**Hand-over note: visit to a precast works that prints mortar columns**

They want a six-axis robot arm that carries a mortar nozzle and stands on a plinth. They run the machines themselves, two shifts a day, and pay for every repair. Their fitter must be able to change any motor without lifting the arm off its plinth.

- **Load and reach:** 125 kg at 3.5 m from the turning axis. Their other tools fit an ISO 9409-1-160 flange with M12 threads.
- **Work:** round columns up to 0.9 m across and 2.5 m tall, centred 2.3 m from the turning axis. They start on the hall floor, 0.6 m below the plinth's top, and may stand anywhere round the plinth.
- **Accuracy:** the nozzle's tip returns to within 2 mm.
- **Mass:** 2.5 t at most, with nozzle and anchors; that is their crane.
- **Plinth:** the top is 1.3 x 0.8 m and takes studs up to M24.
- **Mortar:** 20 bar, grain up to 4 mm. It comes through a DN25 hose from a hoist, with a G1 cam-lever coupling. The mortar line is taken apart and rinsed every shift.
- **Surroundings:** indoors, with cement dust, splashes and a rinsing hose.
- **Supply:** 400 V three-phase. The drive cabinet stands apart, and its cables must unplug at the arm's foot.
- **Safety:** the arm must hold still when power fails. The crew must be able to free a trapped person joint by joint, at the machine.

We expect to sell 300 a year, counting other users of the bare arm. The price they will accept is about €95,000 without the cabinet, so it has to leave our works for about €55,000.

We have our usual machine shop, sheet-metal and welding bays, plastics moulding, heat treatment, paint line and electronics assembly. Regular suppliers do castings, forgings, extrusions, springs, gears, drives and bearings.

**Design reasoning**

**Where the arm has to go**

The far limit is 125 kg at 3.5 m. The near limit is the foot of a column, 1.85 m from the turning axis and 0.6 m below the plinth. With the shoulder on the turning axis, the load alone would put 125 x 9.81 x 3.68 = 4.5 kN m on it. I set the shoulder 600 mm forward and 630 up, which cuts that to 3.8 kN m and shortens the arm.

The lower arm is 1280 long. The forearm runs 1592 to the wrist centre, 200 above the elbow, and the flange stands 200 further out. Stretched level, the wrist centre is at 600 + 1280 + 1604 = 3484 mm and the flange at 3684. At the column's near foot, with the nozzle upright, the shoulder leans 59°, the elbow bends 45° and the wrist 103°. At its near top the shoulder leans back 29°. The ranges are -40 to 160°, -180 to 70° and ±120°.

A parallel link would keep the elbow's drive down at the shoulder and save about 1.1 kN m there. It would also add joints to wear and limit how far the elbow folds, so I put the drive at the elbow.

**Holding up three metres of iron**

At full stretch I estimate 14.1 kN m at the shoulder: 3.8 from the load, 7.9 from about 460 kg of upper arm at 1.75 m, and 2.4 from the lower arm and elbow drive. One servomotor gives 28 N m x 270 x 0.8 = 6.0 kN m through a cycloidal reducer. A drive for the whole moment would be 2.3 times as large, which the price rules out. A counterweight 0.6 m behind the shoulder would need 9300 / (9.81 x 0.6) = 1580 kg, which the crane rules out. A gas spring is compact but needs recharging, and this owner pays for that.

I choose three nested coil springs in a housing that rocks behind the shoulder. Together they give 96 + 48 + 25 = 169 N/mm. With the lower arm level they pull 63.4 kN at a lever of 146 mm, which is 9.3 kN m and leaves about 4.8 for the drive. The outer spring is 37 mm bar. At full stroke it sees 8 x 47,200 x 269 / (π x 37³) x 1.19 = 760 MPa, so the springs are coiled from 42CrMo4, hardened to 50 HRC and shot-peened.

The balancer pulls 259 mm beside the middle of the shoulder's bearings. That tilts them with 63.4 x 0.259 = 16.4 kN m when level and 22 at full stroke, so I order this reducer with taper rollers for 25 kN m.

**Turning the whole way round**

The same motor drives the turn at 185:1, for 4.1 kN m rated and 11.8 peak. With about 5000 kg m² at full stretch, the peak gives 2.4 rad/s².

The arm overturns the turn's bearings with 14.1 kN m plus 890 kg x 9.81 x 0.6 m, about 19. The frame and the shoulder's drive add about one more. The shoulder's motor at its peak adds 17.2 + 9.3 - 14.1 = 12.4. That swings the arm, about 3000 kg m² round the shoulder, upward at 4.1 rad/s², and its thrust 0.6 m ahead of the turning axis adds 14,100 / 9.81 x 4.1 x 0.6 = 3.5 kN m, which makes about 36. Each of the 24 M12 in the reducer's ring then sees about 4 x 36 / (24 x 0.464) = 12.9 kN. Eight M24 studs hold the foot, at about 4 x 36 / (8 x 0.73) = 25 kN each; their grip in the plinth is still to be worked out.

A fixed stop would lose the width of stop and dog from the circle. I use a pin that tips over in its pocket, so the turn reaches 180° either way and stops about 2° later. Cables hung straight through the reducer's bore would take that whole twist in a short length. Instead, 1.6 m of trunk lies coiled in the base's bell, and a guide that turns with the frame winds it.

**A light wrist and a hollow forearm**

The elbow uses the same motor again at 220:1. It needs 2.2 kN m for the load and about 2.1 for the upper arm, against 4.9 rated. One motor for three axes means one spare on the owner's shelf.

The wrist's motors could sit behind the elbow and drive through nested shafts. Two 7 kg motors in the wrist cost only about 0.4 kN m at the shoulder and avoid 1.6 m of shafting. Bend gets 57 x 75/25 = 171:1 and about 1.0 kN m; twist gets 101:1 and 0.6. The load at the flange asks 1230 x 0.2 = 250 N m of roll or bend.

The wrist's cables need a free passage, so spur gears turn the forearm tube from beside it: 136/17 x 112/17 = 52.7:1, or 21 x 52.7 x 0.95 = 1050 N m. Grinding these teeth would cost more than the joint needs. They stay as hardened, and two eccentric sleeves set the play at the roll wheel in steps of 0.04 mm. That leaves up to 4' at the forearm, or 0.5 mm at the tip, 444 mm from the wrist centre. At peak the lay shaft's pinion pushes with 20.5 kN. Its spherical roller bearings are rated 41 kN each and follow the shaft's bending.

The load bends the tube hardest just behind the front bearing, where it is 126 outside and 92 inside. The load gives 14 MPa there, and the wrist's own weight about doubles it. Notched ductile iron bears about 120 in fatigue, so stiffness governs, not strength.

**What the links are made of**

Aluminium links would have to be about a third larger for the same stiffness and wall, and would cost more. Welded links would need jigs, long seams and stress relief on every piece. At 300 a year, patterns pay, so base, frame, arms, wrist and balancer housing are sand-cast ductile iron, hollow on cores and machined only at seats and joints. That asks for 1.2° of draft, 4 mm of stock and even walls. The covers on arm and wrist are sand-cast aluminium.

Shafts, pins and the tool flange are turned; the rod's eye is drop-forged; the motor's guard, brackets and sheet covers are laser-cut. The small guard over the brake buttons is moulded. Motors, the five cycloidal reducers, bearings and seals are bought. Every motor has a spring brake, and a shaft seal because its shaft ends in gear oil.

**Mortar stays outside**

A 44 mm mortar hose inside the forearm would share its 72 mm bore with the wrist's cables, which twist there, and be hard to clean. An upright DN25 pipe on a short welded bracket takes the coupling directly. Its tip is 300 below the tool axis, so the 210 mm tool plate clears fresh mortar by 195. The thinnest wall is under the G1 thread, about 1.5 mm, where 20 bar gives 18 MPa.

**Putting it together, and getting back in**

Base, turn reducer and frame come first, then the lower arm with its reducer. The balancer is closed in a press and lowered onto dowels, and its rod is pushed out to meet the crank pin. An M20 screw in the breather's place does that, and frees the pin again on site. The upper arm and wrist are built on the bench.

Each gearbox can be filled and drained through plugs. The wrist's harness unplugs at the elbow, and the main cables at the foot. Six buttons on the frame's left lift the brakes one by one.

**Against the brief**

- **Reach:** met, 3684 mm at the flange. **125 kg there:** to be tested. I estimate 5.9 kN m at the worst lean against 6.0 rated, so a load centred beyond the flange must stay nearer in.
- **Columns:** size and distance met by the arm, at the angles above. At the near foot the forearm leans out over the nozzle, so the mortar hose's way past it is to be tested. Some 2.2 to 2.4 m up, forearm and tool come into line and roll and twist would whirl, so the course must turn the tool's heading aside. **Anywhere round the plinth:** missed for columns centred within about 13° of straight behind the foot. There a course crosses the ±180° limit, and the arm must swing back a full turn to go on. With the tool's heading held, the wrist centre circles 327 mm nearer in than the nozzle, and the turn swings asin(450 / (2300 - 327)) = 13.2° each way. The stop must let it reach at least 180 + 14 = 194° either way, and the trunk's coil be laid out anew.
- **2 mm at the tip:** to be tested; the roll takes up to 0.5, and each minute of play in the turn 0.8, so the makers must first state their reducers' play.
- **Mass:** met as drawn, 2270 kg, which leaves 230 for the larger reducers that shoulder and turn need; their mass isn't known yet.
- **Plinth:** met, 1150 x 680 with sockets, on M24 studs.
- **Tool flange, 400 V, plugs at the foot:** met, with eleven M12 on a 160 circle, sockets on the base and motors to be ordered for 400 V.
- **Motor changes on the plinth:** met with the arm propped, since each motor carries its joint's brake. For the shoulder's, strap it down too: with the upper arm upright, 2.4 + 0.46 x 9.81 x 1.28 = 8.2 kN m won't hold the springs' 9.3. The wrist must be opened for its two.
- **Holding:** met at shoulder and elbow, with 5900 / 270 = 22 and 4300 / 220 = 20 N m on brakes to be ordered for 60. The smaller motors' brakes must still be specified. **Freeing:** met only while the cabinet still supplies the buttons with 24 V. A buffer battery, sized for the brakes' current, must feed them when it doesn't. A freed shoulder sinks with up to 5.9 kN m, so a hoist must hold the arm first.
- **Mortar:** pressure met in pipe (18 MPa, where S235 yields at 235) and hose (to be ordered for 40 bar); the coupling's rating and its 21 mm bore with 4 mm grain are to be tested. Rinsing: met, as the cam levers leave a straight, open pipe.
- **Dust and rinsing:** gaskets, grommets and a drained bell; to be tested.
- **Two shifts a day:** not shown; the life of springs, gears and bearings must be worked out.
- **€55,000:** not costed, which must be done before release. The shared motor, unground teeth, coil springs and sand castings serve it.

Some weak spots remain. With two drives at their peaks, I estimate 30 kN m of tilt on the shoulder's bearings, above the 25 ordered. Both loads are estimates, so this reducer must be ordered for at least 1.1 x 30 = 33 and the turn's for at least 1.1 x 36 = 40, even if larger and dearer, and the maker must confirm both. The trunk coil flexes on about 80 mm where 7.5 times the thickest cable, about 90, is usual, and its fixed bend above the cap is tighter still. Both must be laid out wider, to the cable maker's radii. The first balancer casting must be sectioned at a trunnion's root, where a void is likely. The foundry must chill or feed both roots and test every casting there by ultrasound. With the shoulder near 160° and the turn beyond about 150°, the lower arm can reach the connector box, so the controller must bar those poses.

**Reducers, trunnions, trunk bends, brake buttons and cost to settle first**

None of these changes is in the model that follows. The reducers, trunnions, trunk bends, battery and costing hold up its release, and the wider turn its delivery to this works.

design.py (build123d, millimetres) builds the pieces and their assembly, and ends with product, the parts list, where each made piece names the folder of its shop programs. Part 1 of 6:

FILE: design.py
"""Six-axis shelf robot, 125 kg at 3.5 m, with a mortar nozzle.

Each link is drawn in its own frame: x forward, y to the robot's left, z up.
"""
import math
from bisect import bisect
from collections import namedtuple
from functools import cache
from itertools import accumulate

from build123d import *


# ---------------------------------------------------------------- axes
SHOULDER_X, SHOULDER_Z = 600, 630
LOWER_ARM, ELBOW_OFFSET, FOREARM, FLANGE_X = 1280, 200, 1592, 200
POSE = {"turn": -63, "shoulder": 6.5, "elbow": 52.5, "roll": -16, "bend": -60, "twist": 8}
RANGE = {"turn": (-180, 180), "shoulder": (-40, 160), "elbow": (-180, 70), "roll": (-300, 300), "bend": (-120, 120), "twist": (-360, 360)}
OVERRUN = 2  # from the end of a range to its stop
# Each axis is zeroed at this angle, where a gauge pin passes reamed holes in both of its links; the roll has two notches that line up.
ZEROED, GAUGE, NOTCH = {"turn": 0, "shoulder": 20, "elbow": 0, "roll": 0, "bend": 0, "twist": 15}, 10, (18, 4, 2)

# ---------------------------------------------------------------- shop standards
DRAFT, STOCK, PRINT, LEAD_IN, PLAY, PRESS = 1.2, 4, 30, 0.8, 0.05, 0.03
TIGHT, SNUG, FIRM = 0.02, 0.01, 0.04  # bearing seats: m5 on shafts and N7 in housings; k5, or g6 and H6 where a ring slides; m6 and P7 at the forearm
SLIP = 0.02  # registers are H7, over the h6 pilots of motors and reducers
GASKET_SHEET, MEMBRANE_SHEET, SQUEEZE, SEAL_GRIP = 1.5, 0.5, 0.2, 0.25
GASKET, MEMBRANE = GASKET_SHEET * (1 - SQUEEZE), MEMBRANE_SHEET * (1 - SQUEEZE)
PITCH = {3: 0.5, 4: 0.7, 5: 0.8, 6: 1, 8: 1.25, 10: 1.5, 12: 1.75, 16: 2, 20: 1.5, 24: 3, 36: 2}  # M20 and M36 are fine threads
CLEAR = {3: 3.4, 4: 4.5, 5: 5.5, 6: 6.6, 8: 9, 10: 11, 12: 13.5, 16: 17.5, 24: 25}
HEAD = {3: (5.5, 2.5), 4: (7, 3), 5: (8.5, 4), 6: (10, 5), 8: (13, 6), 10: (16, 8), 12: (18, 10), 16: (24, 14)}  # ISO 4762: head, key
DRILL_POINT = 140
TOP, BOTTOM, LEFT, RIGHT, FRONT, REAR = "+Z", "-Z", "+Y", "-Y", "+X", "-X"
WAY = {TOP: (0, 0, 1), BOTTOM: (0, 0, -1), LEFT: (0, 1, 0), RIGHT: (0, -1, 0), FRONT: (1, 0, 0), REAR: (-1, 0, 0)}

# Machined features. A piece lists them by the side that they are cut from; "at" holds points on the finished face.
Flat = namedtuple("Flat", "at size stock void", defaults=(STOCK + 4, 0))  # an open face; size: a diameter, or length, width and corner radius
Recess = namedtuple("Recess", "at size stock void", defaults=(STOCK + 4, 0))  # a spot face or pocket, with walls
Spigot = namedtuple("Spigot", "at d outer height")  # a ring cut away round a pin that stays
Seat = namedtuple("Seat", "at d depth void", defaults=(0,))  # a bore with a lead-in; void: the hole that is there before
Keyway = namedtuple("Keyway", "at length width depth")
Drill = namedtuple("Drill", "at d depth")
Ream = namedtuple("Ream", "at d depth")
Tap = namedtuple("Tap", "at d depth")


def side(up, at=(0, 0, 0)):
    return Plane(Vector(at), x_dir=(0, 1, 0) if up in (FRONT, REAR) else (1, 0, 0), z_dir=WAY[up])


def polar(r, angle):
    return r * math.cos(math.radians(angle)), r * math.sin(math.radians(angle))


def spots(at, up, points):
    return [side(up, at).from_local_coords(p) for p in points]


def circle(at, up, d, count, start=0):
    return spots(at, up, [polar(d / 2, start + 360 * k / count) for k in range(count)])


def grid(at, up, length, width):
    return spots(at, up, [(u * length / 2, v * width / 2) for u in (-1, 1)[:1 + bool(length)] for v in (-1, 1)[:1 + bool(width)]])


def oblong(length, width, r, u=0, v=0):
    return [(u + a * (length / 2 - r), v + b * (width / 2 - r), r) for a, b in ((1, 1), (-1, 1), (-1, -1), (1, -1))]


def shifted(at, up, by):
    return Vector(at) + Vector(WAY[up]) * by


def flank(parting, at, angle, height):
    """A place so high over the parting on a drafted face, which crosses the parting at `at` and looks along `angle`."""
    return parting.location * Pos(*at) * Rot(0, 0, angle) * Rot(0, 90 - DRAFT, 0) * Pos(-height, 0, 0)


# ---------------------------------------------------------------- drives
Motor = namedtuple("Motor", "side length flange pilot circle screw shaft stub grams")
MAIN_MOTOR = Motor(170, 250, 16, 130, 200, 12, 28, 36, 27000)
ROLL_MOTOR = Motor(140, 255, 14, 110, 165, 10, 25, 63, 18000)
WRIST_MOTOR = Motor(100, 190, 10, 80, 115, 8, 15, 28, 7000)
MOTOR_PILOT, SHAFT_SHOULDER, SOCKET_PITCH, SOCKET_HEIGHT = 7, 9, 44, 30
SHAFT_KEY = {MAIN_MOTOR.shaft: 8, WRIST_MOTOR.shaft: 5}  # widths, DIN 6885
SHAFT_SCREW, SHAFT_TAP = {MAIN_MOTOR: 6, WRIST_MOTOR: 5}, 14  # tapped centre holes, DIN 332 D

# Cycloidal reducers; heights count from the output face toward the motor.
Reducer = namedtuple("Reducer", "output length case case_z flange flange_z ring ring_count ring_screw bolts group bolt bore sun ratio")
TURN_GEAR = Reducer(340, 130, 430, (10, 140), 500, (45, 140), 464, 24, 12, 270, 6, 16, 98, 20, 185)
SHOULDER_GEAR = Reducer(300, 140, 366, (10, 140), 440, (70, 110), 404, 32, 12, 236, 5, 16, 0, 16, 270)
SHOULDER_TILT = 25  # kN m: the balancer pulls beside this reducer, which therefore has taper rollers for its main bearings
ELBOW_GEAR = Reducer(250, 110, 290, (10, 120), 340, (80, 120), 316, 20, 12, 190, 4, 16, 0, 19, 220)
# At 38 kN an M10 and 55 kN an M12, and a friction of 0.15, the wrist's output joints hold 4530 and 2820 N m: 1.7 and 1.9 times their peaks.
BEND_GEAR = Reducer(126, 74, 178, (8, 74), 210, (44, 58), 194, 16, 8, 106, 5, 10, 0, 9, 57)
TWIST_GEAR = Reducer(110, 69, 140, (6, 92), 168, (22, 37), 154, 16, 6, 76, 3, 12, 0, 9, 101)
TWIST_MOTOR_Z = 104  # the twist reducer's case ends in a square neck for its motor
REGISTER, CASE_PILOT, GEAR_ROOM, CENTRE_GEAR = 5, 8, 25, 22  # depth of output registers, case pilots and input gear rooms; face width
CENTRE_AXLE = {TURN_GEAR: 110, ELBOW_GEAR: 30}  # where the motor stands beside the axis, a centre gear runs on a tube or a stub
INPUT_REACH = {TURN_GEAR: 43, SHOULDER_GEAR: 80, ELBOW_GEAR: 46, TWIST_GEAR: 55}  # from the motor's flange to the end of the input gear
PILOT = {TURN_GEAR: 412, ELBOW_GEAR: ELBOW_GEAR.case}
CASE_PLUGS = {TURN_GEAR: (20, TURN_GEAR.case, 26, [225]), TWIST_GEAR: (10, TWIST_GEAR.flange, sum(TWIST_GEAR.flange_z) / 2, [90, 270])}  # oil plugs: thread, circle, height, angles

Gear = namedtuple("Gear", "module teeth width thinning", defaults=(0.12,))
ROLL_PINION, LAY_WHEEL, LAY_PINION, ROLL_WHEEL = Gear(1.25, 17, 26, 0.04), Gear(1.25, 136, 22), Gear(2.5, 17, 40, 0.08), Gear(2.5, 112, 36)
BEND_PINION, IDLER, BEND_WHEEL = Gear(2, 25, 18), Gear(2, 47, 20), Gear(2, 75, 16)

Ring = namedtuple("Ring", "bore outer width")
BALANCER_BEARING, TUBE_FRONT_BEARING, TUBE_REAR_BEARING = Ring(50, 90, 28), Ring(140, 190, 32), Ring(120, 165, 29)
LAY_BEARING, IDLER_BEARING, TILT_BEARING = Ring(25, 62, 17), Ring(17, 40, 12), Ring(80, 110, 16)
# The lay shaft floats between two spherical roller bearings, ISO 15 size 21305, which follow its bending and run in the gear oil
LAY_ROLLER, LAY_ROLLER_LENGTH, LAY_ROLLERS, LAY_ROW_PITCH, LAY_CAGE, LAY_BEARING_EDGE = 7.5, 6, 13, 8, 2.5, 0.6
TURN_SEAL, TUBE_FRONT_SEAL, TUBE_REAR_SEAL, WIPER = Ring(110, 130, 12), Ring(160, 190, 15), Ring(100, 120, 12), Ring(60, 70, 10)
# Every motor's shaft ends in a gearbox's oil; a lip seal in its pilot, DIN 3760 A, keeps that out of bearings, winding and brake
MOTOR_SEAL = {MAIN_MOTOR: Ring(MAIN_MOTOR.shaft, 40, 7), ROLL_MOTOR: Ring(ROLL_MOTOR.shaft, 40, 7), WRIST_MOTOR: Ring(WRIST_MOTOR.shaft, 26, 7)}
BEARING_NUT, WHEEL_NUT = Ring(120, 145, 20), Ring(105, 140, 18)
Circlip = namedtuple("Circlip", "groove seat slot")  # DIN 471 and 472
SHAFT_CLIP, BORE_CLIP = Circlip(16.2, 17, 1.1), Circlip(42.5, 40, 1.85)
LINK_DOWEL, WRIST_DOWEL, PLATE_DOWEL = Ring(0, 10, 24), Ring(0, 8, 20), Ring(0, 6, 16)  # they clock reducers, collars, the gear cover and the motor plate
# The round dowels of the collars and the motor plate enter slip-fit holes. The reducers and the gear cover scatter more, and are clocked by
# diamond pins, whose two lands stand across the line to the pilot or round dowel that centres the joint
DIAMOND_LAND, DIAMOND_FLANK = 2, 30
BUFFER, BUFFER_STUD = Ring(10, 50, 30), 20  # stud, pad, height; the links strike it square on
BUFFER_CUTS = {TOP: [Tap([(0, 0, 0)], BUFFER.bore, BUFFER_STUD + 3)]}
Key = namedtuple("Key", "length width height depth")  # DIN 6885 A
TUBE_KEY, LAY_KEY, INPUT_KEY, INPUT_SHAFT = Key(45, 28, 16, 10), Key(20, 8, 7, 4), Key(14, 5, 5, 3), 17
Clamp = namedtuple("Clamp", "bore length height pitch")  # DIN 3015-1 block clamps, groups 5, 4, 2 and 1A
TRUNK_CLAMP, ARM_CLAMP, MOTOR_CLAMP, TILT_CLAMP = Clamp(32, 71, 58, 52), Clamp(28, 59, 42, 40), Clamp(17, 42, 33, 26), Clamp(12, 37, 27, 20)
CLAMP_WIDTH, PLUG = 30, 20
# Split grommets for the board bay, the cable sleeve and the forearm. Each squeezes a bundle that is blocked with hot melt under shrink sleeve
GROMMET, TRUNK_GROMMET, CAP_GROMMET, GROMMET_LIP, GROMMET_GRIP = Ring(21, 36, 20), Ring(33, 48, 8), Ring(15, 32, 16), 4, 1.3


def centres(a, b):
    return a.module * (a.teeth + b.teeth) / 2


def ring_holes(gear, at=(0, 0, 0), up=TOP):
    return circle(at, up, gear.ring, gear.ring_count, 180 / gear.ring_count)


def output_holes(gear, at=(0, 0, 0), up=TOP):
    """Three groups of bolts, one in each post of the carrier."""
    step = math.degrees((HEAD[gear.bolt][0] + 5) / (gear.bolts / 2))
    return spots(at, up, [polar(gear.bolts / 2, 120 * post - 90 + step * (k - (gear.group - 1) / 2)) for post in range(3) for k in range(gear.group)])


def output_dowel(gear, at=(0, 0, 0), up=TOP):
    return circle(at, up, gear.bolts, 1, 90)


def dowel_hole(at, dowel=LINK_DOWEL, spare=0, play=0):
    return Ream(at, dowel.outer + play, dowel.width / 2 + spare)


def motor_holes(motor, at=(0, 0, 0), up=TOP):
    return circle(at, up, motor.circle, 4, 45)


def clamp_holes(clamp, at, up, turn=0):
    return circle(at, up, clamp.pitch, 2, turn + 90)


def clamp_pad(clamp, at, up, turn=0):
    return [Recess([at], clamp.length + 14 if turn else (CLAMP_WIDTH + 14, clamp.length + 14), 14), Tap(clamp_holes(clamp, at, up, turn), 6, 14)]


def register(at, d, depth, void=0):
    return Seat([at], d + SLIP, depth, void)


def oil_ports(at, depth, stock=12):
    return [Recess(at, 32, stock), Tap(at, PLUG, depth)]


# ---------------------------------------------------------------- base
FOOT = [(130, 0, 305), (195, 180, 155), (-340, 260, 80), (-640, 268, 40), (-640, -268, 40), (-340, -260, 80), (195, -180, 155)]
FOOT_H, FOOT_SKIN = 74, 60
BASE_H, BASE_DECK, WAIST_R, BASE_RIM_R, BASE_ROOM_R, BASE_MOUTH_R, BASE_MOUTH_H = 245, 200, 190, 243, 168, 200, 58
BOX = [(-425, 70, 45), (-487, 277, 33), (-653, 277, 33), (-653, -277, 33), (-487, -277, 33), (-425, -70, 45)]  # connector box
BOX_X, BOX_LENGTH, BOX_WIDTH, BOX_H, BOX_WALL, BOX_FLOOR = -533, 306, 620, 196, 26, 30
TUNNEL_WIDTH, TUNNEL_FLOOR, TUNNEL_H, TUNNEL_X = 150, 28, 95, -420  # cable way from the box, which drains through it to the bell
KEEL = (400, 130, 30, -470)  # it stiffens the box's floor and keeps the trunk clamp's holes blind
ANCHOR, ANCHOR_LENGTH, ANCHOR_SEAT = 24, 260, 70  # the studs are drawn without their ends in the plinth
ANCHORS = [(x, s * y, ANCHOR_SEAT) for x, y in ((290, 215), (205, 282), (-255, 285), (-345, 280)) for s in (-1, 1)]
TURN_SEAT = (0, 0, BASE_H - REGISTER)
BASE_BOLTS = output_holes(TURN_GEAR, (0, 0, BASE_DECK))
SLEEVE_FLANGE, SLEEVE_LENGTH = Ring(TURN_GEAR.bore - 10, 140, 8), 224
SLEEVE_SCREWS, SLEEVE_WASHER = circle((0, 0, BASE_DECK), TOP, 120, 3), Ring(6.4, 18, 1.6)
BOX_SCREWS = [(x, s * y, BOX_H) for x, y in ((-393, 70), (-431, 192), (-478, 295), (-572, 297), (-667, 291), (-673, 175), (-673, 58)) for s in (-1, 1)]
BASE_CLAMP = (TRUNK_CLAMP, (-455, 0, BOX_FLOOR), TOP)
SHEET, SHEET_BEND = 3, 4
BOTTOM_PLATE, BOTTOM_PLATE_Z = 470, 18  # bedded on sealant, it shuts the bell and carries the trunk's coil
BOTTOM_SCREWS = circle((0, 0, BOTTOM_PLATE_Z), TOP, BOTTOM_PLATE - 26, 8, 22.5)
# The bell drains through its plate, 12 below the box's floor, and out through two grooves in the sole
DRAIN, DRAINS, SOLE_GROOVES = 8, circle((0, 0, 0), TOP, 2 * BASE_MOUTH_R - 20, 4, 45), Keyway(grid((-665, 0, 0), TOP, 0, 260), 80, 16, 6)
PANEL_AT, PANEL, PANEL_WINDOW = Vector(-682, 0, 100), (464, 124), (420, 80)
PANEL_SCREWS = spots(PANEL_AT, REAR, [(110 * k, s * (PANEL[1] + PANEL_WINDOW[1]) / 4) for k in range(-2, 3) for s in (-1, 1)])
POWER_INLET, SIGNAL_INLET, AIR_INLET, EARTH_STUD = [PANEL_AT + (0, y, 0) for y in (0, 110, -100, -160)]
# The frame's dog tips the stop pin over in its pocket, so that it stops the turn just past 180 degrees either way
STOP_AT, STOP_D, STOP_LENGTH, STOP_LEAN, STOP_DOWEL = Vector(-300, -51.5, 215), 40, 147, 30, Ring(8, 16, 80)
TOWER, TOWER_H, STOP_POCKET, STOP_SLOT = (88, 180), 275, [(0, 0, 24), (67, 100, 10), (-67, 100, 10)], 45
BASE_GAUGE, BASE_PAD = Vector(*polar(266, 62), BASE_H), Vector(250, 0, 104)
LIFTING_HOLES, LOCATING_HOLES = grid((-160, 0, ANCHOR_SEAT), TOP, 0, 510), grid((0, 0, 0), TOP, 0, 626)  # for two M24 eyes, and the plinth's guide pins
BASE_CUTS = {
    BOTTOM: [Flat([(-132, 0, 0)], (1140, 740)), Recess([(0, 0, BASE_DECK)], 298, 8, 90), Tap(SLEEVE_SCREWS, 6, 12), Ream(LOCATING_HOLES, 20, 25),
             Recess([(0, 0, BOTTOM_PLATE_Z)], BOTTOM_PLATE + 6, 8, 2 * BASE_MOUTH_R - 10), Tap(BOTTOM_SCREWS, 6, 12), SOLE_GROOVES],
    TOP: [Flat([(0, 0, BASE_H)], 500, 8, 90), register((0, 0, BASE_H), TURN_GEAR.output, REGISTER, 90), Seat([TURN_SEAT], TURN_GEAR.bore, 42, 90),
          Drill(output_holes(TURN_GEAR, TURN_SEAT), CLEAR[16], 42), Flat([(BOX_X, 0, BOX_H)], (BOX_LENGTH + 20, BOX_WIDTH + 20)), Tap(BOX_SCREWS, 6, 14),
          Recess(ANCHORS + LIFTING_HOLES, 54, 20), Drill(ANCHORS, CLEAR[ANCHOR], ANCHOR_SEAT), Tap(LIFTING_HOLES, 24, 38), Tap(clamp_holes(*BASE_CLAMP), 6, 14),
          dowel_hole(output_dowel(TURN_GEAR, TURN_SEAT)), Recess([BASE_GAUGE], 44), Ream([BASE_GAUGE], GAUGE, 20)],
    FRONT: [Tap(grid(BASE_PAD, FRONT, 58, 0), 10, 18)],
    REAR: [Recess([PANEL_AT], (PANEL[0] + 8, PANEL[1] + 8)), Tap(PANEL_SCREWS, 6, 14), Ream([shifted(STOP_AT, REAR, STOP_DOWEL.width / 2)], STOP_DOWEL.outer, STOP_DOWEL.width)]}

# ---------------------------------------------------------------- balancer
BALANCER_Y, TRUNNION_REACH, TRUNNION_ANGLE, CRANK = -160, 675, 9, 150
TRUNNION = Vector(SHOULDER_X - polar(TRUNNION_REACH, TRUNNION_ANGLE)[0], BALANCER_Y, SHOULDER_Z + polar(TRUNNION_REACH, TRUNNION_ANGLE)[1])
CRANK_PIN = Vector(-polar(CRANK, TRUNNION_ANGLE)[0], BALANCER_Y, polar(CRANK, TRUNNION_ANGLE)[1])
CAN_R, CAN_BORE_R, CAN_RIM_R, CAN_REAR, CAN_EDGE, CAN_FRONT, CAN_FLOOR, CAN_COLLAR = 167, 157, 176, -545, 314, 350, 294, -190
CAN_LUGS, CAN_LUG_HALF, CAN_FOOT, CAN_FOOT_HEIGHT, LID = (55, -325), 16, -510, 40, 20
COLLAR_RELIEF = [(0, -28), (8, -14), (8, 14), (0, 28)]  # depth, place: the core hollows the collar out, so that the wall freezes evenly
TRUNNION_ROOT, TRUNNION_SHOULDER, TRUNNION_TIP = 180, 193, 224
BLOCK_Y, BLOCK_WIDTH, BLOCK_LENGTH, BLOCK_DROP, BLOCK_R, BLOCK_PITCH, BLOCK_FOOT = 187, 46, 186, 58, 56, 156, 45
GUIDE = Ring(60, 76, 150)
GUIDE_FLANGE, GUIDE_LIP, GUIDE_SEAT = 124, 22, 60
SPRING_SEAT, PISTON_D, PISTON_T, ROD_THREAD, ROD_NUT = 1051, 292, 14, 36, 29  # the seat counts from the eye
EYE_R, EYE_SHANK, EYE_THREAD, EYE_COLLAR = 62, 150, 42, 84  # off the robot, the collar rests on the guide and holds the springs
Spring = namedtuple("Spring", "wire outer coils free step pocket")  # it stands on a step of the piston and in a pocket of the floor
# Nested, wound right, left and right, and centred on ground ends: 169 N/mm, 35 to 85 kN, 9.3 kN m with the lower arm level
# With the curvature factor they see 570 MPa there and 760 MPa at full stroke, 34% and 45% of the bar's 1690 MPa (50 HRC); 15% of the deflection is then left to solid.
OUTER_SPRING, MIDDLE_SPRING, INNER_SPRING = Spring(37, 306, 10.25, 1020, 0, 0), Spring(27, 224, 14.75, 1050, 10, 14), Spring(19, 154, 21.25, 1015, 34, 24)
SPRINGS, SPRING_PLAY = {"Outer": OUTER_SPRING, "Middle": MIDDLE_SPRING, "Inner": INNER_SPRING}, 3
SPRING_TUBE, SPRING_TUBE_SEAT, SPRING_TUBE_PRESS = Ring(157.1, 165.1, 510), 158, 0.15  # on the piston and greased, it guides the middle spring outside and the inner in its bore
LID_SCREWS, GUIDE_SCREWS = circle((CAN_REAR, 0, 0), REAR, CAN_BORE_R + CAN_RIM_R, 12, 15), circle((CAN_FRONT, 0, 0), FRONT, 102, 4, 45)
CAN_CUTS = {
    REAR: [Flat([(CAN_REAR, 0, 0)], 2 * CAN_RIM_R + 12, 8, 290), Tap(LID_SCREWS, 8, 18)],
    FRONT: [Flat([(CAN_FRONT, 0, 0)], 200), Seat([(CAN_FRONT, 0, 0)], GUIDE.outer, GUIDE_SEAT + 2, 68), Tap(GUIDE_SCREWS, 8, 16)],
    **{up: [Flat([shifted((0, 0, 0), up, TRUNNION_TIP)], 80), Spigot([shifted((0, 0, 0), up, TRUNNION_SHOULDER)], BALANCER_BEARING.bore + TIGHT, 92, TRUNNION_TIP - TRUNNION_SHOULDER)]
       for up in (LEFT, RIGHT)}}
LUG_CUTS = {LEFT: [Drill([(x, CAN_LUG_HALF, CAN_R + 13) for x in CAN_LUGS], 12, 2 * CAN_LUG_HALF + 1)]}
BLOCK_SCREWS = grid((0, 0, BLOCK_FOOT - BLOCK_DROP), TOP, BLOCK_PITCH, 0)
BLOCK_OUTLINE = [(BLOCK_LENGTH / 2 - 6, 6 - BLOCK_DROP - STOCK, 6), (BLOCK_LENGTH / 2 - 6, BLOCK_FOOT - BLOCK_DROP - 3, 6), (BLOCK_R + 8.5, BLOCK_FOOT - BLOCK_DROP + 11.5, -8.5),
                 (0, 8, BLOCK_R), (0, 92, 22)]
BLOCK_OUTLINE += [(-u, v, r) for u, v, r in BLOCK_OUTLINE[-2::-1]]
BLOCK_FACE, BLOCK_SEAT = (0, -BLOCK_WIDTH / 2, 0), TRUNNION_SHOULDER + BALANCER_BEARING.width + 0.5 - BLOCK_Y
BLOCK_DOWEL, BLOCK_DOWEL_PITCH = 16, 104  # two round dowels take the pull of the springs in each block, whose holes are reamed to a slip fit (E8)
# The bearings are pressed on the trunnions; the blocks are greased and slide over them by hand, and so find their dowels
BLOCK_CUTS = {RIGHT: [Recess([BLOCK_FACE], 104, 4, 76), register(BLOCK_FACE, BALANCER_BEARING.outer, BLOCK_SEAT, 76)],
              BOTTOM: [Flat([(0, 0, -BLOCK_DROP)], (BLOCK_LENGTH + 20, BLOCK_WIDTH + 20)), Ream(grid((0, 0, -BLOCK_DROP), TOP, BLOCK_DOWEL_PITCH, 0), BLOCK_DOWEL + PLAY, BLOCK_DOWEL + 1)],
              TOP: [Recess(BLOCK_SCREWS, 26), Drill(BLOCK_SCREWS, CLEAR[16], BLOCK_FOOT)]}
EYE_LIP, EYE_FACE = 3, (0, BALANCER_BEARING.width / 2 - 0.5, 0)
EYE_HEAD = BALANCER_BEARING.width + 2 * EYE_LIP
# The head sweeps into a flat neck that runs on to the collar, and is faced to the end of that sweep
EYE_NECK, EYE_BLEND, EYE_BLEND_X, EYE_FACING, FORGE_DRAFT = 32, 60, -86, 170, 5
EYE_FLANK = [(EYE_BLEND_X, EYE_NECK + EYE_BLEND, -EYE_BLEND), (4 - EYE_SHANK, EYE_NECK - 5, 5)]
EYE_OUTLINE = [(0, 0, EYE_R), *EYE_FLANK, *[(u, -v, r) for u, v, r in EYE_FLANK[::-1]]]
EYE_CUTS = {LEFT: [Recess([EYE_FACE], EYE_FACING, 18, 74), Seat([EYE_FACE], BALANCER_BEARING.outer - TIGHT, BALANCER_BEARING.width - 0.5)],
            RIGHT: [Recess([(0, -EYE_HEAD / 2, 0)], EYE_FACING, 18, 74), Seat([(0, -EYE_HEAD / 2, 0)], BALANCER_BEARING.outer - 2 * EYE_LIP, EYE_LIP + 1, 74)],
            REAR: [Flat([(-EYE_SHANK, 0, 0)], EYE_COLLAR + 14), Tap([(-EYE_SHANK, 0, 0)], ROD_THREAD, EYE_THREAD + 4)]}

# ---------------------------------------------------------------- turning frame
DECK_Z, DECK_TOP, DECK_EDGE, FRAME_PARTING = 380, 432, 16, 78
# The balancer pulls beside the neck. An apron ties the shoulder's drum to the deck, the side wall runs on to the drum, and ribs prop the far pedestal
APRON, APRON_PORT = [(250, -230, 60), (515, FRAME_PARTING, 25), (305, FRAME_PARTING + 48, -20)], Ring(0, 50, 58)
DECK = [(175, FRAME_PARTING, 110), (95, 225, 60), (-70, 225, 60), (-268, FRAME_PARTING, 36), (-150, -150, 110), (-150, -368, 30), (70, -368, 30), *APRON]
PEDESTAL_RIB, PEDESTAL_RIBS, RIB = [(-360, 410, 8), (-235, 410, 8), (-360, 575, 8)], (-140, 20), 36
DISC_R, DISC_FACE, DISC_RING, DRUM_MOUTH_R, WALL_Y = 271, 185, 180, 244, 25
PEDESTAL_Z = TRUNNION.Z - BLOCK_DROP
SIDE_WALL = [(520, 420, 30), (340, 755, 30), (62, 755, 25), (20, PEDESTAL_Z + STOCK + 12, -12), (-150, PEDESTAL_Z + STOCK - 14, 14), (-165, 420, 20)]
HAUNCH = [(SHOULDER_X, SHOULDER_Z, DISC_R - 4), (250, 1090, -300), (195, 758, 30), (195, 420, 30), (390, 190, -200)]
LIFTING_EAR = [(782, 850, 42), (660, 860, 36), (795, 700, 36)]
LIFTING_HOLE, APRON_PORT_AT = (782, 0, 856), (360, -6, DECK_Z - 6)  # the shoulder motor's cables drop through the apron
BAY_X, BAY_Z, BAY_LENGTH, BAY_HEIGHT, BAY_RIM, BAY_FACE, BAY_BACK = 272, 580, 206, 330, 19, 200, 62  # the pocket of the boards
# The bay's floor stands above its rim, over a solid lower chord. Two ears of its core hollow the neck's thickest knots in their middle and leave their faces whole
BAY_SILL, BAY_EARS = 10, [([(335, 475, 18), (404, 442, 14)], (66, 126)), ([(330, 700, 18), (360, 752, 14)], (106, 146))]
BAY_SCREWS = [(BAY_X + u * (BAY_LENGTH / 2 - 10), BAY_FACE, BAY_Z + v * (BAY_HEIGHT / 2 - 25)) for u in (-1, 1) for v in (-1, 0, 1)]
BAY_PORT = (300, WALL_Y + 2, 520)
# Pressed into the deck ahead of the turn seal, a cap roofs the cable sleeve and turns with the frame
SLEEVE_CAP_Z, SLEEVE_CAP_D, SLEEVE_CAP_LIP, SLEEVE_CAP_TOP = DECK_Z + GEAR_ROOM + TURN_SEAL.width, 124, 3, DECK_TOP + 2
# A guide hangs from the cap into the bell. Its eye carries the trunk round with the frame, so that the turn winds the trunk's coil and hardly twists it
TRUNK_PORT, TRUNK_GUIDE_TURN, TRUNK_GUIDE_LEG, TRUNK_GUIDE_FLANGE, TRUNK_GUIDE_KNEE = (-20, 0, SLEEVE_CAP_TOP), -37, (10, 34), (-20, 23), 170
TRUNK_EYE_AT, TRUNK_EYE_R, TRUNK_BUSH = Vector(90, -17, 120), 40, Ring(46, 62, 16)
TRUNK_GUIDE_SCREWS = [Vector(sum(TRUNK_GUIDE_LEG) / 2, y, SLEEVE_CAP_TOP) for y in (3, 16)]
TURN_MOTOR_AT = Vector(*polar(182, 85), 424)
SHOULDER_SEAT, SHOULDER_MOTOR_AT = Vector(SHOULDER_X, 25, SHOULDER_Z), Vector(SHOULDER_X, 218, SHOULDER_Z)
SHOULDER_FLANGE_AT = shifted(SHOULDER_SEAT, LEFT, SHOULDER_GEAR.flange_z[1])
SHOULDER_RING = ring_holes(SHOULDER_GEAR, (SHOULDER_X, DISC_RING, SHOULDER_Z), LEFT)
PEDESTALS = [(TRUNNION.X, BALANCER_Y + s * (BLOCK_Y + BLOCK_WIDTH / 2), PEDESTAL_Z) for s in (1, -1)]
BLOCK_DOWELS = [p for at in PEDESTALS for p in grid(at, TOP, BLOCK_DOWEL_PITCH, 0)]
NOSE = [(58, 254, 14), (-90, 254, 14), (-90, 150, 14), (-30, 160, 14), (58, 222, 14)]  # the lower arm's nose meets a buffer on each of two lugs
NOSE_HALF, SHOULDER_GAUGE = 40, 245
STOP_LUG, STOP_LUG_H = [(75, 254.5, 5), (75, 205, 5), (160, 160, 5), (165, 207, 5), (122, 235, 5)], 56
STOP_LUGS = {s: Plane(Pos(SHOULDER_X, FRAME_PARTING, SHOULDER_Z) * Rot(0, end + s * OVERRUN, 0) * side(RIGHT).location) for s, end in zip((-1, 1), RANGE["shoulder"])}
SHOULDER_BUFFERS = [flank(lug, (s * (NOSE_HALF + BUFFER.width), 236), 90 + 90 * s, STOP_LUG_H / 2) for s, lug in STOP_LUGS.items()]
DOG = [(278, 328, 8), (322, 328, 8), (362, 410, 8), (278, 410, 8)]
FRAME_GAUGE = spots((SHOULDER_X, 188, SHOULDER_Z), RIGHT, [polar(SHOULDER_GAUGE, 90 - ZEROED["shoulder"])])
DECK_GAUGE = [(BASE_GAUGE.X, BASE_GAUGE.Y, DECK_TOP - 6)]
FRAME_PLUGS = {TOP: [(-40, -150, DECK_TOP - 7), (-135, 125, DECK_TOP - 7)], LEFT: spots((SHOULDER_X, 194, SHOULDER_Z), RIGHT, [polar(152, a) for a in (115, 270)])}
GUARD_Y, GUARD_X, GUARD_Z, GUARD_WING, GUARD_BEND, GUARD_SHEET = 283, (-85, 165), (436, 589), 62, 24, 3
GUARD_SCREWS = [(x, GUARD_Y, 412) for x in (-26, 76)]
BOARD, BOARD_AT, BOARD_POST = (130, 100), (BAY_X, BAY_BACK, 660), 12  # measurement board
BOARD_T, BOARD_CORNER, BOARD_HOLES = 1.6, 3, grid((0, 0, 0), TOP, BOARD[0] - 10, BOARD[1] - 10)
BOARD_POSTS = spots(BOARD_AT, LEFT, BOARD_HOLES)
AXES = range(1, 7)
BOARD_SOCKETS = {**{f"J{k}": (16 * (k - 4), -30) for k in range(1, 8)}, "J8": (-20, 40), "J9": (-44, 40)}
BATTERY, BATTERY_AT = (104, 36, 20), (BAY_X, BAY_BACK, 578)
BATTERY_SCREWS = grid(BATTERY_AT, LEFT, BATTERY[0] + 14, 0)
KEYPAD, KEYPAD_AT, KEY_PITCH, KEYPAD_POST = (76, 130), (BAY_X + 18, BAY_FACE, 532), 16, 11  # brake release board
KEYPAD_HOLES, KEYPAD_SOCKETS = grid((0, 0, 0), TOP, KEYPAD[0] - 10, KEYPAD[1] - 50), {"J1": (10, -55), "J2": (-16, -55)}
BUS_NETS, BATTERY_NETS, BRAKE_NETS = ["+24V", "GND", "BUS_A", "BUS_B"], ["VBAT", "GND"], ["BRAKE_24V", "BRAKE_0V", "BRAKE_0V", "RELEASE"]
LINK_NETS = [*[f"BRAKE{axis}" for axis in AXES], "BRAKE_0V", "BRAKE_0V"]
BEZEL, BEZEL_WALL, BUTTON_HOLE = (56, 128, 8.5), 2.5, 13
FRAME_CLAMP, DECK_CLAMP = (TRUNK_CLAMP, (112, WALL_Y + 2, 515), RIGHT), (ARM_CLAMP, (208, -172, DECK_TOP - 8), TOP, -95)
WALL_CLAMPS = [(MOTOR_CLAMP, (100, 52, 772), TOP, -25), (MOTOR_CLAMP, (262, WALL_Y + 2, 480), RIGHT)]
FRAME_CUTS = {
    BOTTOM: [Recess([(0, 0, DECK_Z)], TURN_GEAR.flange + 8, 10, 390), register((0, 0, DECK_Z), PILOT[TURN_GEAR], GEAR_ROOM, 110),
             Seat([(0, 0, DECK_Z + GEAR_ROOM)], TURN_SEAL.outer, TURN_SEAL.width + SLEEVE_CAP_LIP, 110), Recess([(0, 0, SLEEVE_CAP_TOP + 1)], SLEEVE_CAP_D, 15, 110),
             Tap(ring_holes(TURN_GEAR, (0, 0, DECK_Z)), 12, 29), Recess([APRON_PORT_AT], APRON_PORT.outer + 8, 4), Seat([APRON_PORT_AT], *APRON_PORT[1:])],
    TOP: [Recess([TURN_MOTOR_AT], (MAIN_MOTOR.side + 4,) * 2, 12), register(TURN_MOTOR_AT, MAIN_MOTOR.pilot, 20), Tap(motor_holes(MAIN_MOTOR, TURN_MOTOR_AT), 12, 18),
          Recess(PEDESTALS, (BLOCK_LENGTH + 8, 90), 30), Tap([p for at in PEDESTALS for p in grid(at, TOP, BLOCK_PITCH, 0)], 16, 30),
          Ream(BLOCK_DOWELS, BLOCK_DOWEL, BLOCK_DOWEL), Recess(DECK_GAUGE, 22), Ream(DECK_GAUGE, GAUGE, 54),
          *oil_ports(FRAME_PLUGS[TOP], 23), *clamp_pad(*DECK_CLAMP), *clamp_pad(*WALL_CLAMPS[0])],
    RIGHT: [Recess([SHOULDER_FLANGE_AT], SHOULDER_GEAR.flange + 4, 8, 350), register(SHOULDER_FLANGE_AT, SHOULDER_GEAR.case, 33, 350),
            *clamp_pad(*FRAME_CLAMP), *clamp_pad(*WALL_CLAMPS[1]), Recess([BAY_PORT], GROMMET.outer + 14), Seat([BAY_PORT], GROMMET.outer, 42)],
    LEFT: [Flat([SHOULDER_MOTOR_AT], 280, 8, 120), register(SHOULDER_MOTOR_AT, MAIN_MOTOR.pilot, 34, 120), Tap(motor_holes(MAIN_MOTOR, SHOULDER_MOTOR_AT, LEFT), 12, 18),
           Spigot([(SHOULDER_X, DISC_RING, SHOULDER_Z)], SHOULDER_GEAR.ring - 30, SHOULDER_GEAR.ring + 30, 12), Drill(SHOULDER_RING, CLEAR[12], 46),
           Recess([(BAY_X - BAY_LENGTH / 2 + 24, BAY_FACE, DECK_TOP - 3)], (60, 40), 44), Recess([(BAY_X, BAY_FACE, BAY_Z)], (BAY_LENGTH + 12, BAY_HEIGHT + 12)), Tap(BAY_SCREWS, 6, 14),
           Recess([(BAY_X, BAY_BACK, 635)], (BOARD[0] + 6, 156)), Tap(BOARD_POSTS, 3, 8), Tap(BATTERY_SCREWS, 4, 10),
           Recess([(15, GUARD_Y, 405)], (270, 90)), Tap(GUARD_SCREWS, 6, 13),
           *oil_ports(FRAME_PLUGS[LEFT], 24), Recess(FRAME_GAUGE, 22), Ream(FRAME_GAUGE, GAUGE, 111)]}


def signal_nets(axis):
    """A motor's signal socket: resolver, thermistor (all six in one loop), brake, and the screen's drain wire."""
    return ["EXC", "GND", f"SIN{axis}", "VREF", f"COS{axis}", "VREF", f"PTC{axis}", f"PTC{axis + 1}" if axis + 1 in AXES else "GND", f"BRAKE{axis}", "BRAKE_0V", "SCREEN"]


# ---------------------------------------------------------------- lower arm
# Rows: height, right face, left face, half depth, fullness.
ARM_ROWS = [(0, -50, 5, 80, 3), (62, -220, 14, 104, 4), (125, -318, 18, 113, 5), (190, -332, 0, 114, 6), (270, -333, -80, 114, 7), (360, -335, -138, 116, 7),
            (520, -340, -160, 121, 7), (750, -352, -180, 131, 7), (950, -364, -182, 146, 7), (1120, -372, -182, 160, 7), (LOWER_ARM, -368, -186, 162, 7)]
ARM_WALL, HUB_R, HUB_FACE, HEAD_R, HEAD_FACE, HEAD_FLOOR, HEAD_BACK, HEAD_OPENING = 15, 176, 30, 170, -270, -300, -378, 250
FORK_Y, FORK_GAP, FORK_THROAT, FORK_R, FORK_BOSS = BALANCER_Y - 68, 64, 42, 58, 96  # the fork of the balancer's eye
FORK_SWEEP, COLLAR_ROOM = [(30, -60, 36), (-235, 145, 30), (-270, -60, 30)], (-15, BALANCER_Y, -38)
PIN_D, PIN_END, PIN_SHOULDER, PIN_TIP = 62, 47, BALANCER_Y + 26, BALANCER_Y + 50
ARM_WINDOWS, ARM_WINDOW = (410, 790), (100, 190)  # core and cable windows on the right
ARM_BOSS, ARM_STUDS = (0, -166, 572), [(x, y, z) for x in (-66, 66) for y, z in ((-154, 488), (-166, 645))]
ARM_RIB = [(-290, 140, 16), (-290, 800, 16)]  # it runs out into the front face
ELBOW_GAUGE = Vector(-70, 0, -190)  # from the elbow's axis
ELBOW_SEAT = Vector(0, HEAD_FACE - REGISTER, LOWER_ARM)
ELBOW_BOLTS = output_holes(ELBOW_GEAR, (0, HEAD_FLOOR, LOWER_ARM), LEFT)
HEAD_SCREW_CIRCLE = 282
ARM_CLAMPS = [(ARM_CLAMP, (0, -329, 215), RIGHT, 90), (ARM_CLAMP, (0, -361, 960), RIGHT, 90)]
ARM_BOSS_H, CLAMP_BOSS_H = 15, 30

LOWER_ARM_CUTS = {
    LEFT: [Flat([(0, HUB_FACE, 0)], 2 * HUB_R + 10), register((0, HUB_FACE, 0), SHOULDER_GEAR.output, REGISTER), Tap(output_holes(SHOULDER_GEAR, (0, SHOULDER_SEAT.Y, 0), LEFT), 16, 32),
           dowel_hole(output_dowel(SHOULDER_GEAR, (0, SHOULDER_SEAT.Y, 0), LEFT)), dowel_hole(output_dowel(ELBOW_GEAR, ELBOW_SEAT, LEFT)),
           *[cut for at in ((0, 70, SHOULDER_GAUGE), ELBOW_GAUGE + (0, -185, LOWER_ARM)) for cut in (Recess([at], 22), Ream([at], GAUGE, 18))],
           Recess([(0, HEAD_FACE, LOWER_ARM)], 2 * HEAD_R + 8, 8, 60), register((0, HEAD_FACE, LOWER_ARM), ELBOW_GEAR.output, REGISTER, 60),
           Drill(output_holes(ELBOW_GEAR, ELBOW_SEAT, LEFT), CLEAR[16], 30), Recess([ARM_BOSS], 48, 24),
           *[cut for row in (ARM_STUDS[::2], ARM_STUDS[1::2]) for cut in (Recess(row, 22), Tap(row, 10, 18))]],
    RIGHT: [Flat([(0, HEAD_BACK, LOWER_ARM)], 2 * HEAD_R + 10, 8, 240), Recess([(0, HEAD_FLOOR, LOWER_ARM)], 224, 8, 60), Tap(circle((0, HEAD_BACK, LOWER_ARM), RIGHT, HEAD_SCREW_CIRCLE, 6), 6, 13),
            Recess([(CRANK_PIN.X, FORK_Y + 6, CRANK_PIN.Z)], 76, 30), Seat([(CRANK_PIN.X, FORK_Y + 6, CRANK_PIN.Z)], PIN_D, PIN_SHOULDER - FORK_Y - 6),
            Seat([(CRANK_PIN.X, PIN_SHOULDER, CRANK_PIN.Z)], PIN_END, PIN_TIP + 2 - PIN_SHOULDER), Tap([(CRANK_PIN.X, PIN_TIP + 2, CRANK_PIN.Z)], 16, 34),
            *clamp_pad(*ARM_CLAMPS[0]), *clamp_pad(*ARM_CLAMPS[1]), Recess([ELBOW_GAUGE + (0, -368, LOWER_ARM)], 22), Drill([ELBOW_GAUGE + (0, -368, LOWER_ARM)], CLEAR[GAUGE], 18)]}
DOME_R, DOME_H, COVER_WALL, COVER_RIM = 152, 36, 6, 10  # elbow cover
DOME_SCREWS = circle((0, 0, COVER_RIM), TOP, HEAD_SCREW_CIRCLE, 6)
DOME_CUTS = {BOTTOM: [Flat([(0, 0, 0)], 2 * DOME_R + 16, 8, 220)], TOP: [Recess(DOME_SCREWS, 14), Drill(DOME_SCREWS, CLEAR[6], COVER_RIM)]}

# ---------------------------------------------------------------- arm housing; its origin lies on the forearm's line, above the elbow
NOSE_X, NOSE_R, BARREL_R, CASE_FRONT, CASE_FLOOR, CASE_REAR, CASE_RIM = 235, 122, 108, -186, -228, -328, 21
LAY_SHAFT = Vector(0, *polar(centres(LAY_PINION, ROLL_WHEEL), -33))
ROLL_MOTOR_ANGLE = 8
ROLL_MOTOR_AT = LAY_SHAFT + Vector(-193, *polar(centres(ROLL_PINION, LAY_WHEEL), ROLL_MOTOR_ANGLE))
# The lay shaft's bearings sit in two eccentric sleeves, set alike. Each hole alters the roll wheel's backlash by 0.04, from 0.08 to 0.32, and hardly the pinion's.
# The fitter leaves 0.04 at the tightest tooth: 2 to 4 minutes of play at the forearm
LAY_SLEEVE_D, LAY_THROW, LAY_FLANGE, LAY_FLANGE_SUNK, LAY_INDEX, LAY_INDEX_STEP, LAY_INDEX_STEPS = 74, 0.5, Ring(70, 98, 3), 5, 86, 10, 3
LAY_SLEEVE_AT = LAY_SHAFT - Vector(0, *polar(LAY_THROW, ROLL_MOTOR_ANGLE))
LAY_FLANGES = {REAR: LAY_SLEEVE_AT + (CASE_FLOOR + LAY_FLANGE_SUNK, 0, 0), FRONT: LAY_SLEEVE_AT + (CASE_REAR - LAY_FLANGE_SUNK, 0, 0)}
LAY_SCREWS = {up: circle(at, FRONT, LAY_INDEX, 2, ROLL_MOTOR_ANGLE + 90) for up, at in LAY_FLANGES.items()}
LAY_SLEEVE_SEATS = {up: [Recess([LAY_FLANGES[up]], LAY_FLANGE.outer + 2, LAY_FLANGE_SUNK + STOCK + 1), register(LAY_FLANGES[up], LAY_SLEEVE_D, LAY_BEARING.width - LAY_FLANGE_SUNK + end_play),
                         Recess([shifted(LAY_FLANGES[up], up, LAY_FLANGE_SUNK - LAY_BEARING.width - 2)], 50, 3), Tap(LAY_SCREWS[up], 4, 10)] for up, end_play in ((REAR, 0), (FRONT, 0.3))}
LAY_PORT = Vector(ROLL_MOTOR_AT.X, LAY_SHAFT.Y, LAY_SHAFT.Z)  # an anvil backs the lay shaft through it while the rear bearing is pressed on; then it is plugged
GEAR_CASE = [(0, 0, 169), (0, -112, 110), (LAY_SHAFT.Y, LAY_SHAFT.Z, 111)]
MOTOR_LOBE, MOTOR_LOBE_REAR, PINION_ROOM = (ROLL_MOTOR_AT.Y, ROLL_MOTOR_AT.Z, 98), -278, 44
ELBOW_FLANGE_AT = Vector(0, ELBOW_SEAT.Y + ELBOW_GEAR.flange_z[1], -ELBOW_OFFSET)
ELBOW_MOTOR_AT = spots((0, -108, -ELBOW_OFFSET), RIGHT, [polar(122, -7)])[0]
CRADLE = [(0, -ELBOW_OFFSET, 174), (ELBOW_MOTOR_AT.X, ELBOW_MOTOR_AT.Z, 138), (176, -77, 34), (0, -70, 44), (-140, -120, 70)]
CRADLE_RIM = 6
# Two pockets of the oil room lighten the cradle's root, and keep 14 of iron to the outside
CRADLE_POCKETS = [([(-44, -154, 20), (-44, -124, 20), (-84, -102, 16)], (CASE_FLOOR, -150)), ([(0, -20, 48), (-84, -84, 22)], (-100, 130))]
# A horn reaches into the lower arm's plane, with a buffer for each end of the elbow's range and the clamp of the cable loop
HORN_X, HORN_Z, HORN_H, HORN_SLANT, HORN_R = (191, NOSE_X + 5), (-76, 58), 250, 22, 8
HORN_HEEL = Vector(sum(HORN_X) / 2, HORN_Z[0])
HORN = [(x, HORN_HEEL.Y + (HORN_R + polar(HORN_HEEL.X - x, HORN_SLANT)[1]) / polar(1, HORN_SLANT)[0], HORN_R) for x in (HORN_X[0] + HORN_R, HORN_X[1] - HORN_R)]
HORN += [(x, HORN_Z[1] - HORN_R, HORN_R) for x, _, _ in HORN[::-1]]
ELBOW_BUFFERS = [flank(side(RIGHT), at, angle, HORN_H - 28) for at, angle in (((HORN_X[0], 22), 180), (HORN_HEEL, 270 - HORN_SLANT))]
HORN_CLAMP, HORN_CLAMP_CUTS = flank(side(RIGHT), (HORN_X[1], -20), 0, 196) * Rot(0, 0, -45), {TOP: [Tap(clamp_holes(ARM_CLAMP, (0, 0, 0), TOP), 6, 14)]}
HOUSING_GAUGE = ELBOW_FLANGE_AT + ELBOW_GAUGE
FRONT_BEARING_X = NOSE_X - 54
CASE_SCREWS = [Vector(CASE_REAR, y, z) + Vector(0, *polar(r - 11, a)) for (y, z, r), turns in zip(GEAR_CASE, ((30, 65, 102, 138, 175), (215, 268), (280, 335, 35))) for a in turns]
CASE_DOWELS = [Vector(CASE_REAR, y, z) + Vector(0, *polar(r - 11, a)) for (y, z, r), a in zip(GEAR_CASE[::2], (120, 308))]
HOOP_X, HOOP_R, HOOP_WIDTH, HOOP_LEG = 188, 138, 90, 40
HOOP_SCREWS = {up: grid(shifted((HOOP_X, 0, -25), up, HOOP_R), up, 60, 0)[:count] for up, count in ((LEFT, 2), (RIGHT, 1))}
PAD_X, PAD_Z = (-152, -62, 15), 112  # pads for extra equipment
EYE_BOLTS = grid((PAD_X[0], 0, PAD_Z), TOP, 0, 100)
HOUSING_PLUGS = [(-282, 150, 108), (-45, -108, -285), (-85, -108, -160)]
BRACKET_WIDTH, BRACKET_REACH, BRACKET_H, BRACKET_PITCH, BRACKET_TAIL = 62, 131, 74, 36, 14
BRACKETS = [side(LEFT, (-BRACKET_REACH - ARM_CLAMP.height / 2, CRADLE_RIM, -ELBOW_OFFSET)).location, side(LEFT, (ELBOW_MOTOR_AT.X, CRADLE_RIM, -329)).location * Rot(0, 0, 90)]
BRACKET_SCREWS = [(place * Pos(p)).position for place in BRACKETS for p in grid((0, 0, 0), TOP, 0, BRACKET_PITCH)]
BRACKET_CLAMP = (BRACKET_REACH, 0, 43)
PLUG_PLATE, PLUG_PLATE_AT = (100, 152, 6), Vector(30, CRADLE_RIM, -430)  # the wrist's harness plugs in here
PLUG_PLATE_SCREWS, WRIST_INLETS = grid(PLUG_PLATE_AT + (0, 0, 85), LEFT, BRACKET_PITCH, 0), circle(PLUG_PLATE_AT, LEFT, 64, 4, 20)
HOUSING_CUTS = {
    REAR: [Flat([(CASE_REAR, 80, -26)], (520, 410)), Recess([(CASE_FLOOR, 0, 0)], 210, 8, 150), Seat([(CASE_FLOOR, 0, 0)], TUBE_REAR_BEARING.outer - FIRM, TUBE_REAR_BEARING.width, 150),
           *LAY_SLEEVE_SEATS[REAR], Tap(CASE_SCREWS, 8, 18), dowel_hole(CASE_DOWELS)],
    FRONT: [Flat([(NOSE_X, 0, 0)], 2 * NOSE_R + 4, 8, 170), Seat([(NOSE_X, 0, 0)], TUBE_FRONT_BEARING.outer - FIRM, NOSE_X - FRONT_BEARING_X, 170), Keyway([(NOSE_X, NOSE_R - 13, 0)], *NOTCH),
            Recess([ROLL_MOTOR_AT], (ROLL_MOTOR.side + 4,) * 2, 10), register(ROLL_MOTOR_AT, ROLL_MOTOR.pilot, 9),
            Tap(motor_holes(ROLL_MOTOR, ROLL_MOTOR_AT, FRONT), 10, 19), *oil_ports([LAY_PORT], 20)],
    RIGHT: [Recess([ELBOW_FLANGE_AT], ELBOW_GEAR.flange + 10), register(ELBOW_FLANGE_AT, PILOT[ELBOW_GEAR], GEAR_ROOM), Tap(ring_holes(ELBOW_GEAR, ELBOW_FLANGE_AT, LEFT), 12, 24),
            Recess([HOUSING_GAUGE], 54), Ream([HOUSING_GAUGE], GAUGE, 18), Recess(HOOP_SCREWS[RIGHT], 50, 25), Tap(HOOP_SCREWS[RIGHT], 8, 16)],
    LEFT: [Recess([ELBOW_MOTOR_AT], MAIN_MOTOR.pilot), Recess([ELBOW_MOTOR_AT], (MAIN_MOTOR.side + 8, MAIN_MOTOR.side + 8, 26)), register(ELBOW_MOTOR_AT, MAIN_MOTOR.pilot, 23), Tap(motor_holes(MAIN_MOTOR, ELBOW_MOTOR_AT, LEFT), 12, 18),
           Recess([(-132, CRADLE_RIM, -ELBOW_OFFSET), (ELBOW_MOTOR_AT.X, CRADLE_RIM, -335)], (70, 84)), Recess([PLUG_PLATE_AT + (0, 0, 75)], (PLUG_PLATE[0] + 8, 64)),
           Tap(BRACKET_SCREWS + PLUG_PLATE_SCREWS, 8, 16), Recess([(HOOP_X, HOOP_R, -25)], (HOOP_WIDTH + 20, 60)), Tap(HOOP_SCREWS[LEFT], 8, 16),
           *oil_ports(HOUSING_PLUGS[:1], 44, 40), *oil_ports(HOUSING_PLUGS[1:], 25)],
    TOP: [Recess([(x, 0, PAD_Z) for x in PAD_X], (44, 160)), Tap([p for x in PAD_X for p in grid((x, 0, PAD_Z), TOP, 0, 100)], 10, 19)]}
GEAR_COVER, GEAR_COVER_SEAT, CAP_R, CAP_ROOM_R, CAP_H = 26, 14, 92, 65, 70
CAP_X = CASE_REAR - GEAR_COVER
CAP_SCREWS = circle((CAP_X, 0, 0), REAR, 150, 4, 45)
COVER_CLAMP = (MOTOR_CLAMP, (CAP_X, 0, -170), REAR, 90)
COVER_PLUG = [(CAP_X, 198, -102)]
GEAR_COVER_CUTS = {
    FRONT: [Flat([(CASE_REAR, 80, -26)], (520, 410)), Seat([(CASE_REAR, 0, 0)], TUBE_REAR_SEAL.outer, TUBE_REAR_SEAL.width + 1, 104), dowel_hole(CASE_DOWELS, spare=1),
            *LAY_SLEEVE_SEATS[FRONT]],
    REAR: [Flat([(CAP_X, 80, -26)], (520, 410)), Recess([shifted(p, REAR, GEAR_COVER_SEAT) for p in CASE_SCREWS], 26, 14),
           Drill([shifted(p, REAR, GEAR_COVER_SEAT) for p in CASE_SCREWS], CLEAR[8], GEAR_COVER_SEAT), Tap(CAP_SCREWS + clamp_holes(*COVER_CLAMP), 6, 14), Tap(COVER_PLUG, PLUG, GEAR_COVER + 4)]}
CAP_SEAT, CAP_PORT = 58, Vector(CAP_X - 25, 0, 5 - CAP_R)
CAP_CUTS = {FRONT: [Flat([(CAP_X, 0, 0)], 2 * CAP_R + 16, 8, 100)], BOTTOM: [Recess([CAP_PORT], CAP_GROMMET.outer + 12), Seat([CAP_PORT], CAP_GROMMET.outer, 28)],
            REAR: [Recess([shifted(p, REAR, CAP_SEAT) for p in CAP_SCREWS], 13, 16), Drill([shifted(p, REAR, CAP_SEAT) for p in CAP_SCREWS], CLEAR[6], CAP_SEAT)]}
LAY_WHEEL_X, ROLL_WHEEL_X, LAY_SEAT, WHEEL_SEAT = CASE_FLOOR - 4, -268, 30, 110  # front faces and seats of the roll gears
LAY_PRESS = 0.05  # H6/u6: the lay wheel's fit takes the reversing torque, and its key only backs it up
ROLL_HUB, ROLL_HUB_X, SHRINK = 146, CASE_FLOOR - BEARING_NUT.width - 2, 0.09  # shrunk on at 150 C against its own shoulder, the wheel holds 4 kN m without its key
# The heat adds 0.2 to its radius; the lay shaft then stands in its sleeves' widest holes, which leaves 0.4.

# ---------------------------------------------------------------- forearm
TUBE_R, TUBE_END, TUBE_TAIL, COLLAR_R, COLLAR_T, EXTENDER, EXTENDER_R, EXTENDER_COLLAR = 85, 600, -345, 110, 22, 450, 80, 52
JOINT_CIRCLE, JOINT_SCREWS, JOINT_PILOT = 194, 12, 160
TUBE_NUT_X = ROLL_WHEEL_X - ROLL_WHEEL.width
TUBE_KEY_AT = (ROLL_HUB_X - 2 - TUBE_KEY.length / 2, 0, WHEEL_SEAT / 2)
HOSE_EYE = (28, 0, 3 - COLLAR_R)


def joint_holes(x):
    return circle((x, 0, 0), FRONT, JOINT_CIRCLE, JOINT_SCREWS, 15)


def joint_dowel(x):
    return [(x, 0, JOINT_CIRCLE / 2)]


TUBE_CUTS = {TOP: [Keyway([TUBE_KEY_AT], TUBE_KEY.length, TUBE_KEY.width, TUBE_KEY.depth)], LEFT: [Keyway([(NOSE_X + 20, TUBE_R, 0)], *NOTCH)],
             FRONT: [Drill(joint_holes(TUBE_END), CLEAR[12], COLLAR_T + 1), Ream(joint_dowel(TUBE_END), LINK_DOWEL.outer, COLLAR_T + 1)]}
EXTENDER_CUTS = {BOTTOM: [Recess([HOSE_EYE], 30), Tap([HOSE_EYE], 10, 19)], REAR: [Tap(joint_holes(0), 12, 22), Ream(joint_dowel(0), LINK_DOWEL.outer + PLAY, EXTENDER_COLLAR + 6)],
                 FRONT: [Drill(joint_holes(EXTENDER), CLEAR[12], COLLAR_T + 1), Ream(joint_dowel(EXTENDER), LINK_DOWEL.outer, COLLAR_T + 1)]}

# ---------------------------------------------------------------- wrist; its origin is the wrist centre
WRIST_REAR = TUBE_END + EXTENDER - FOREARM
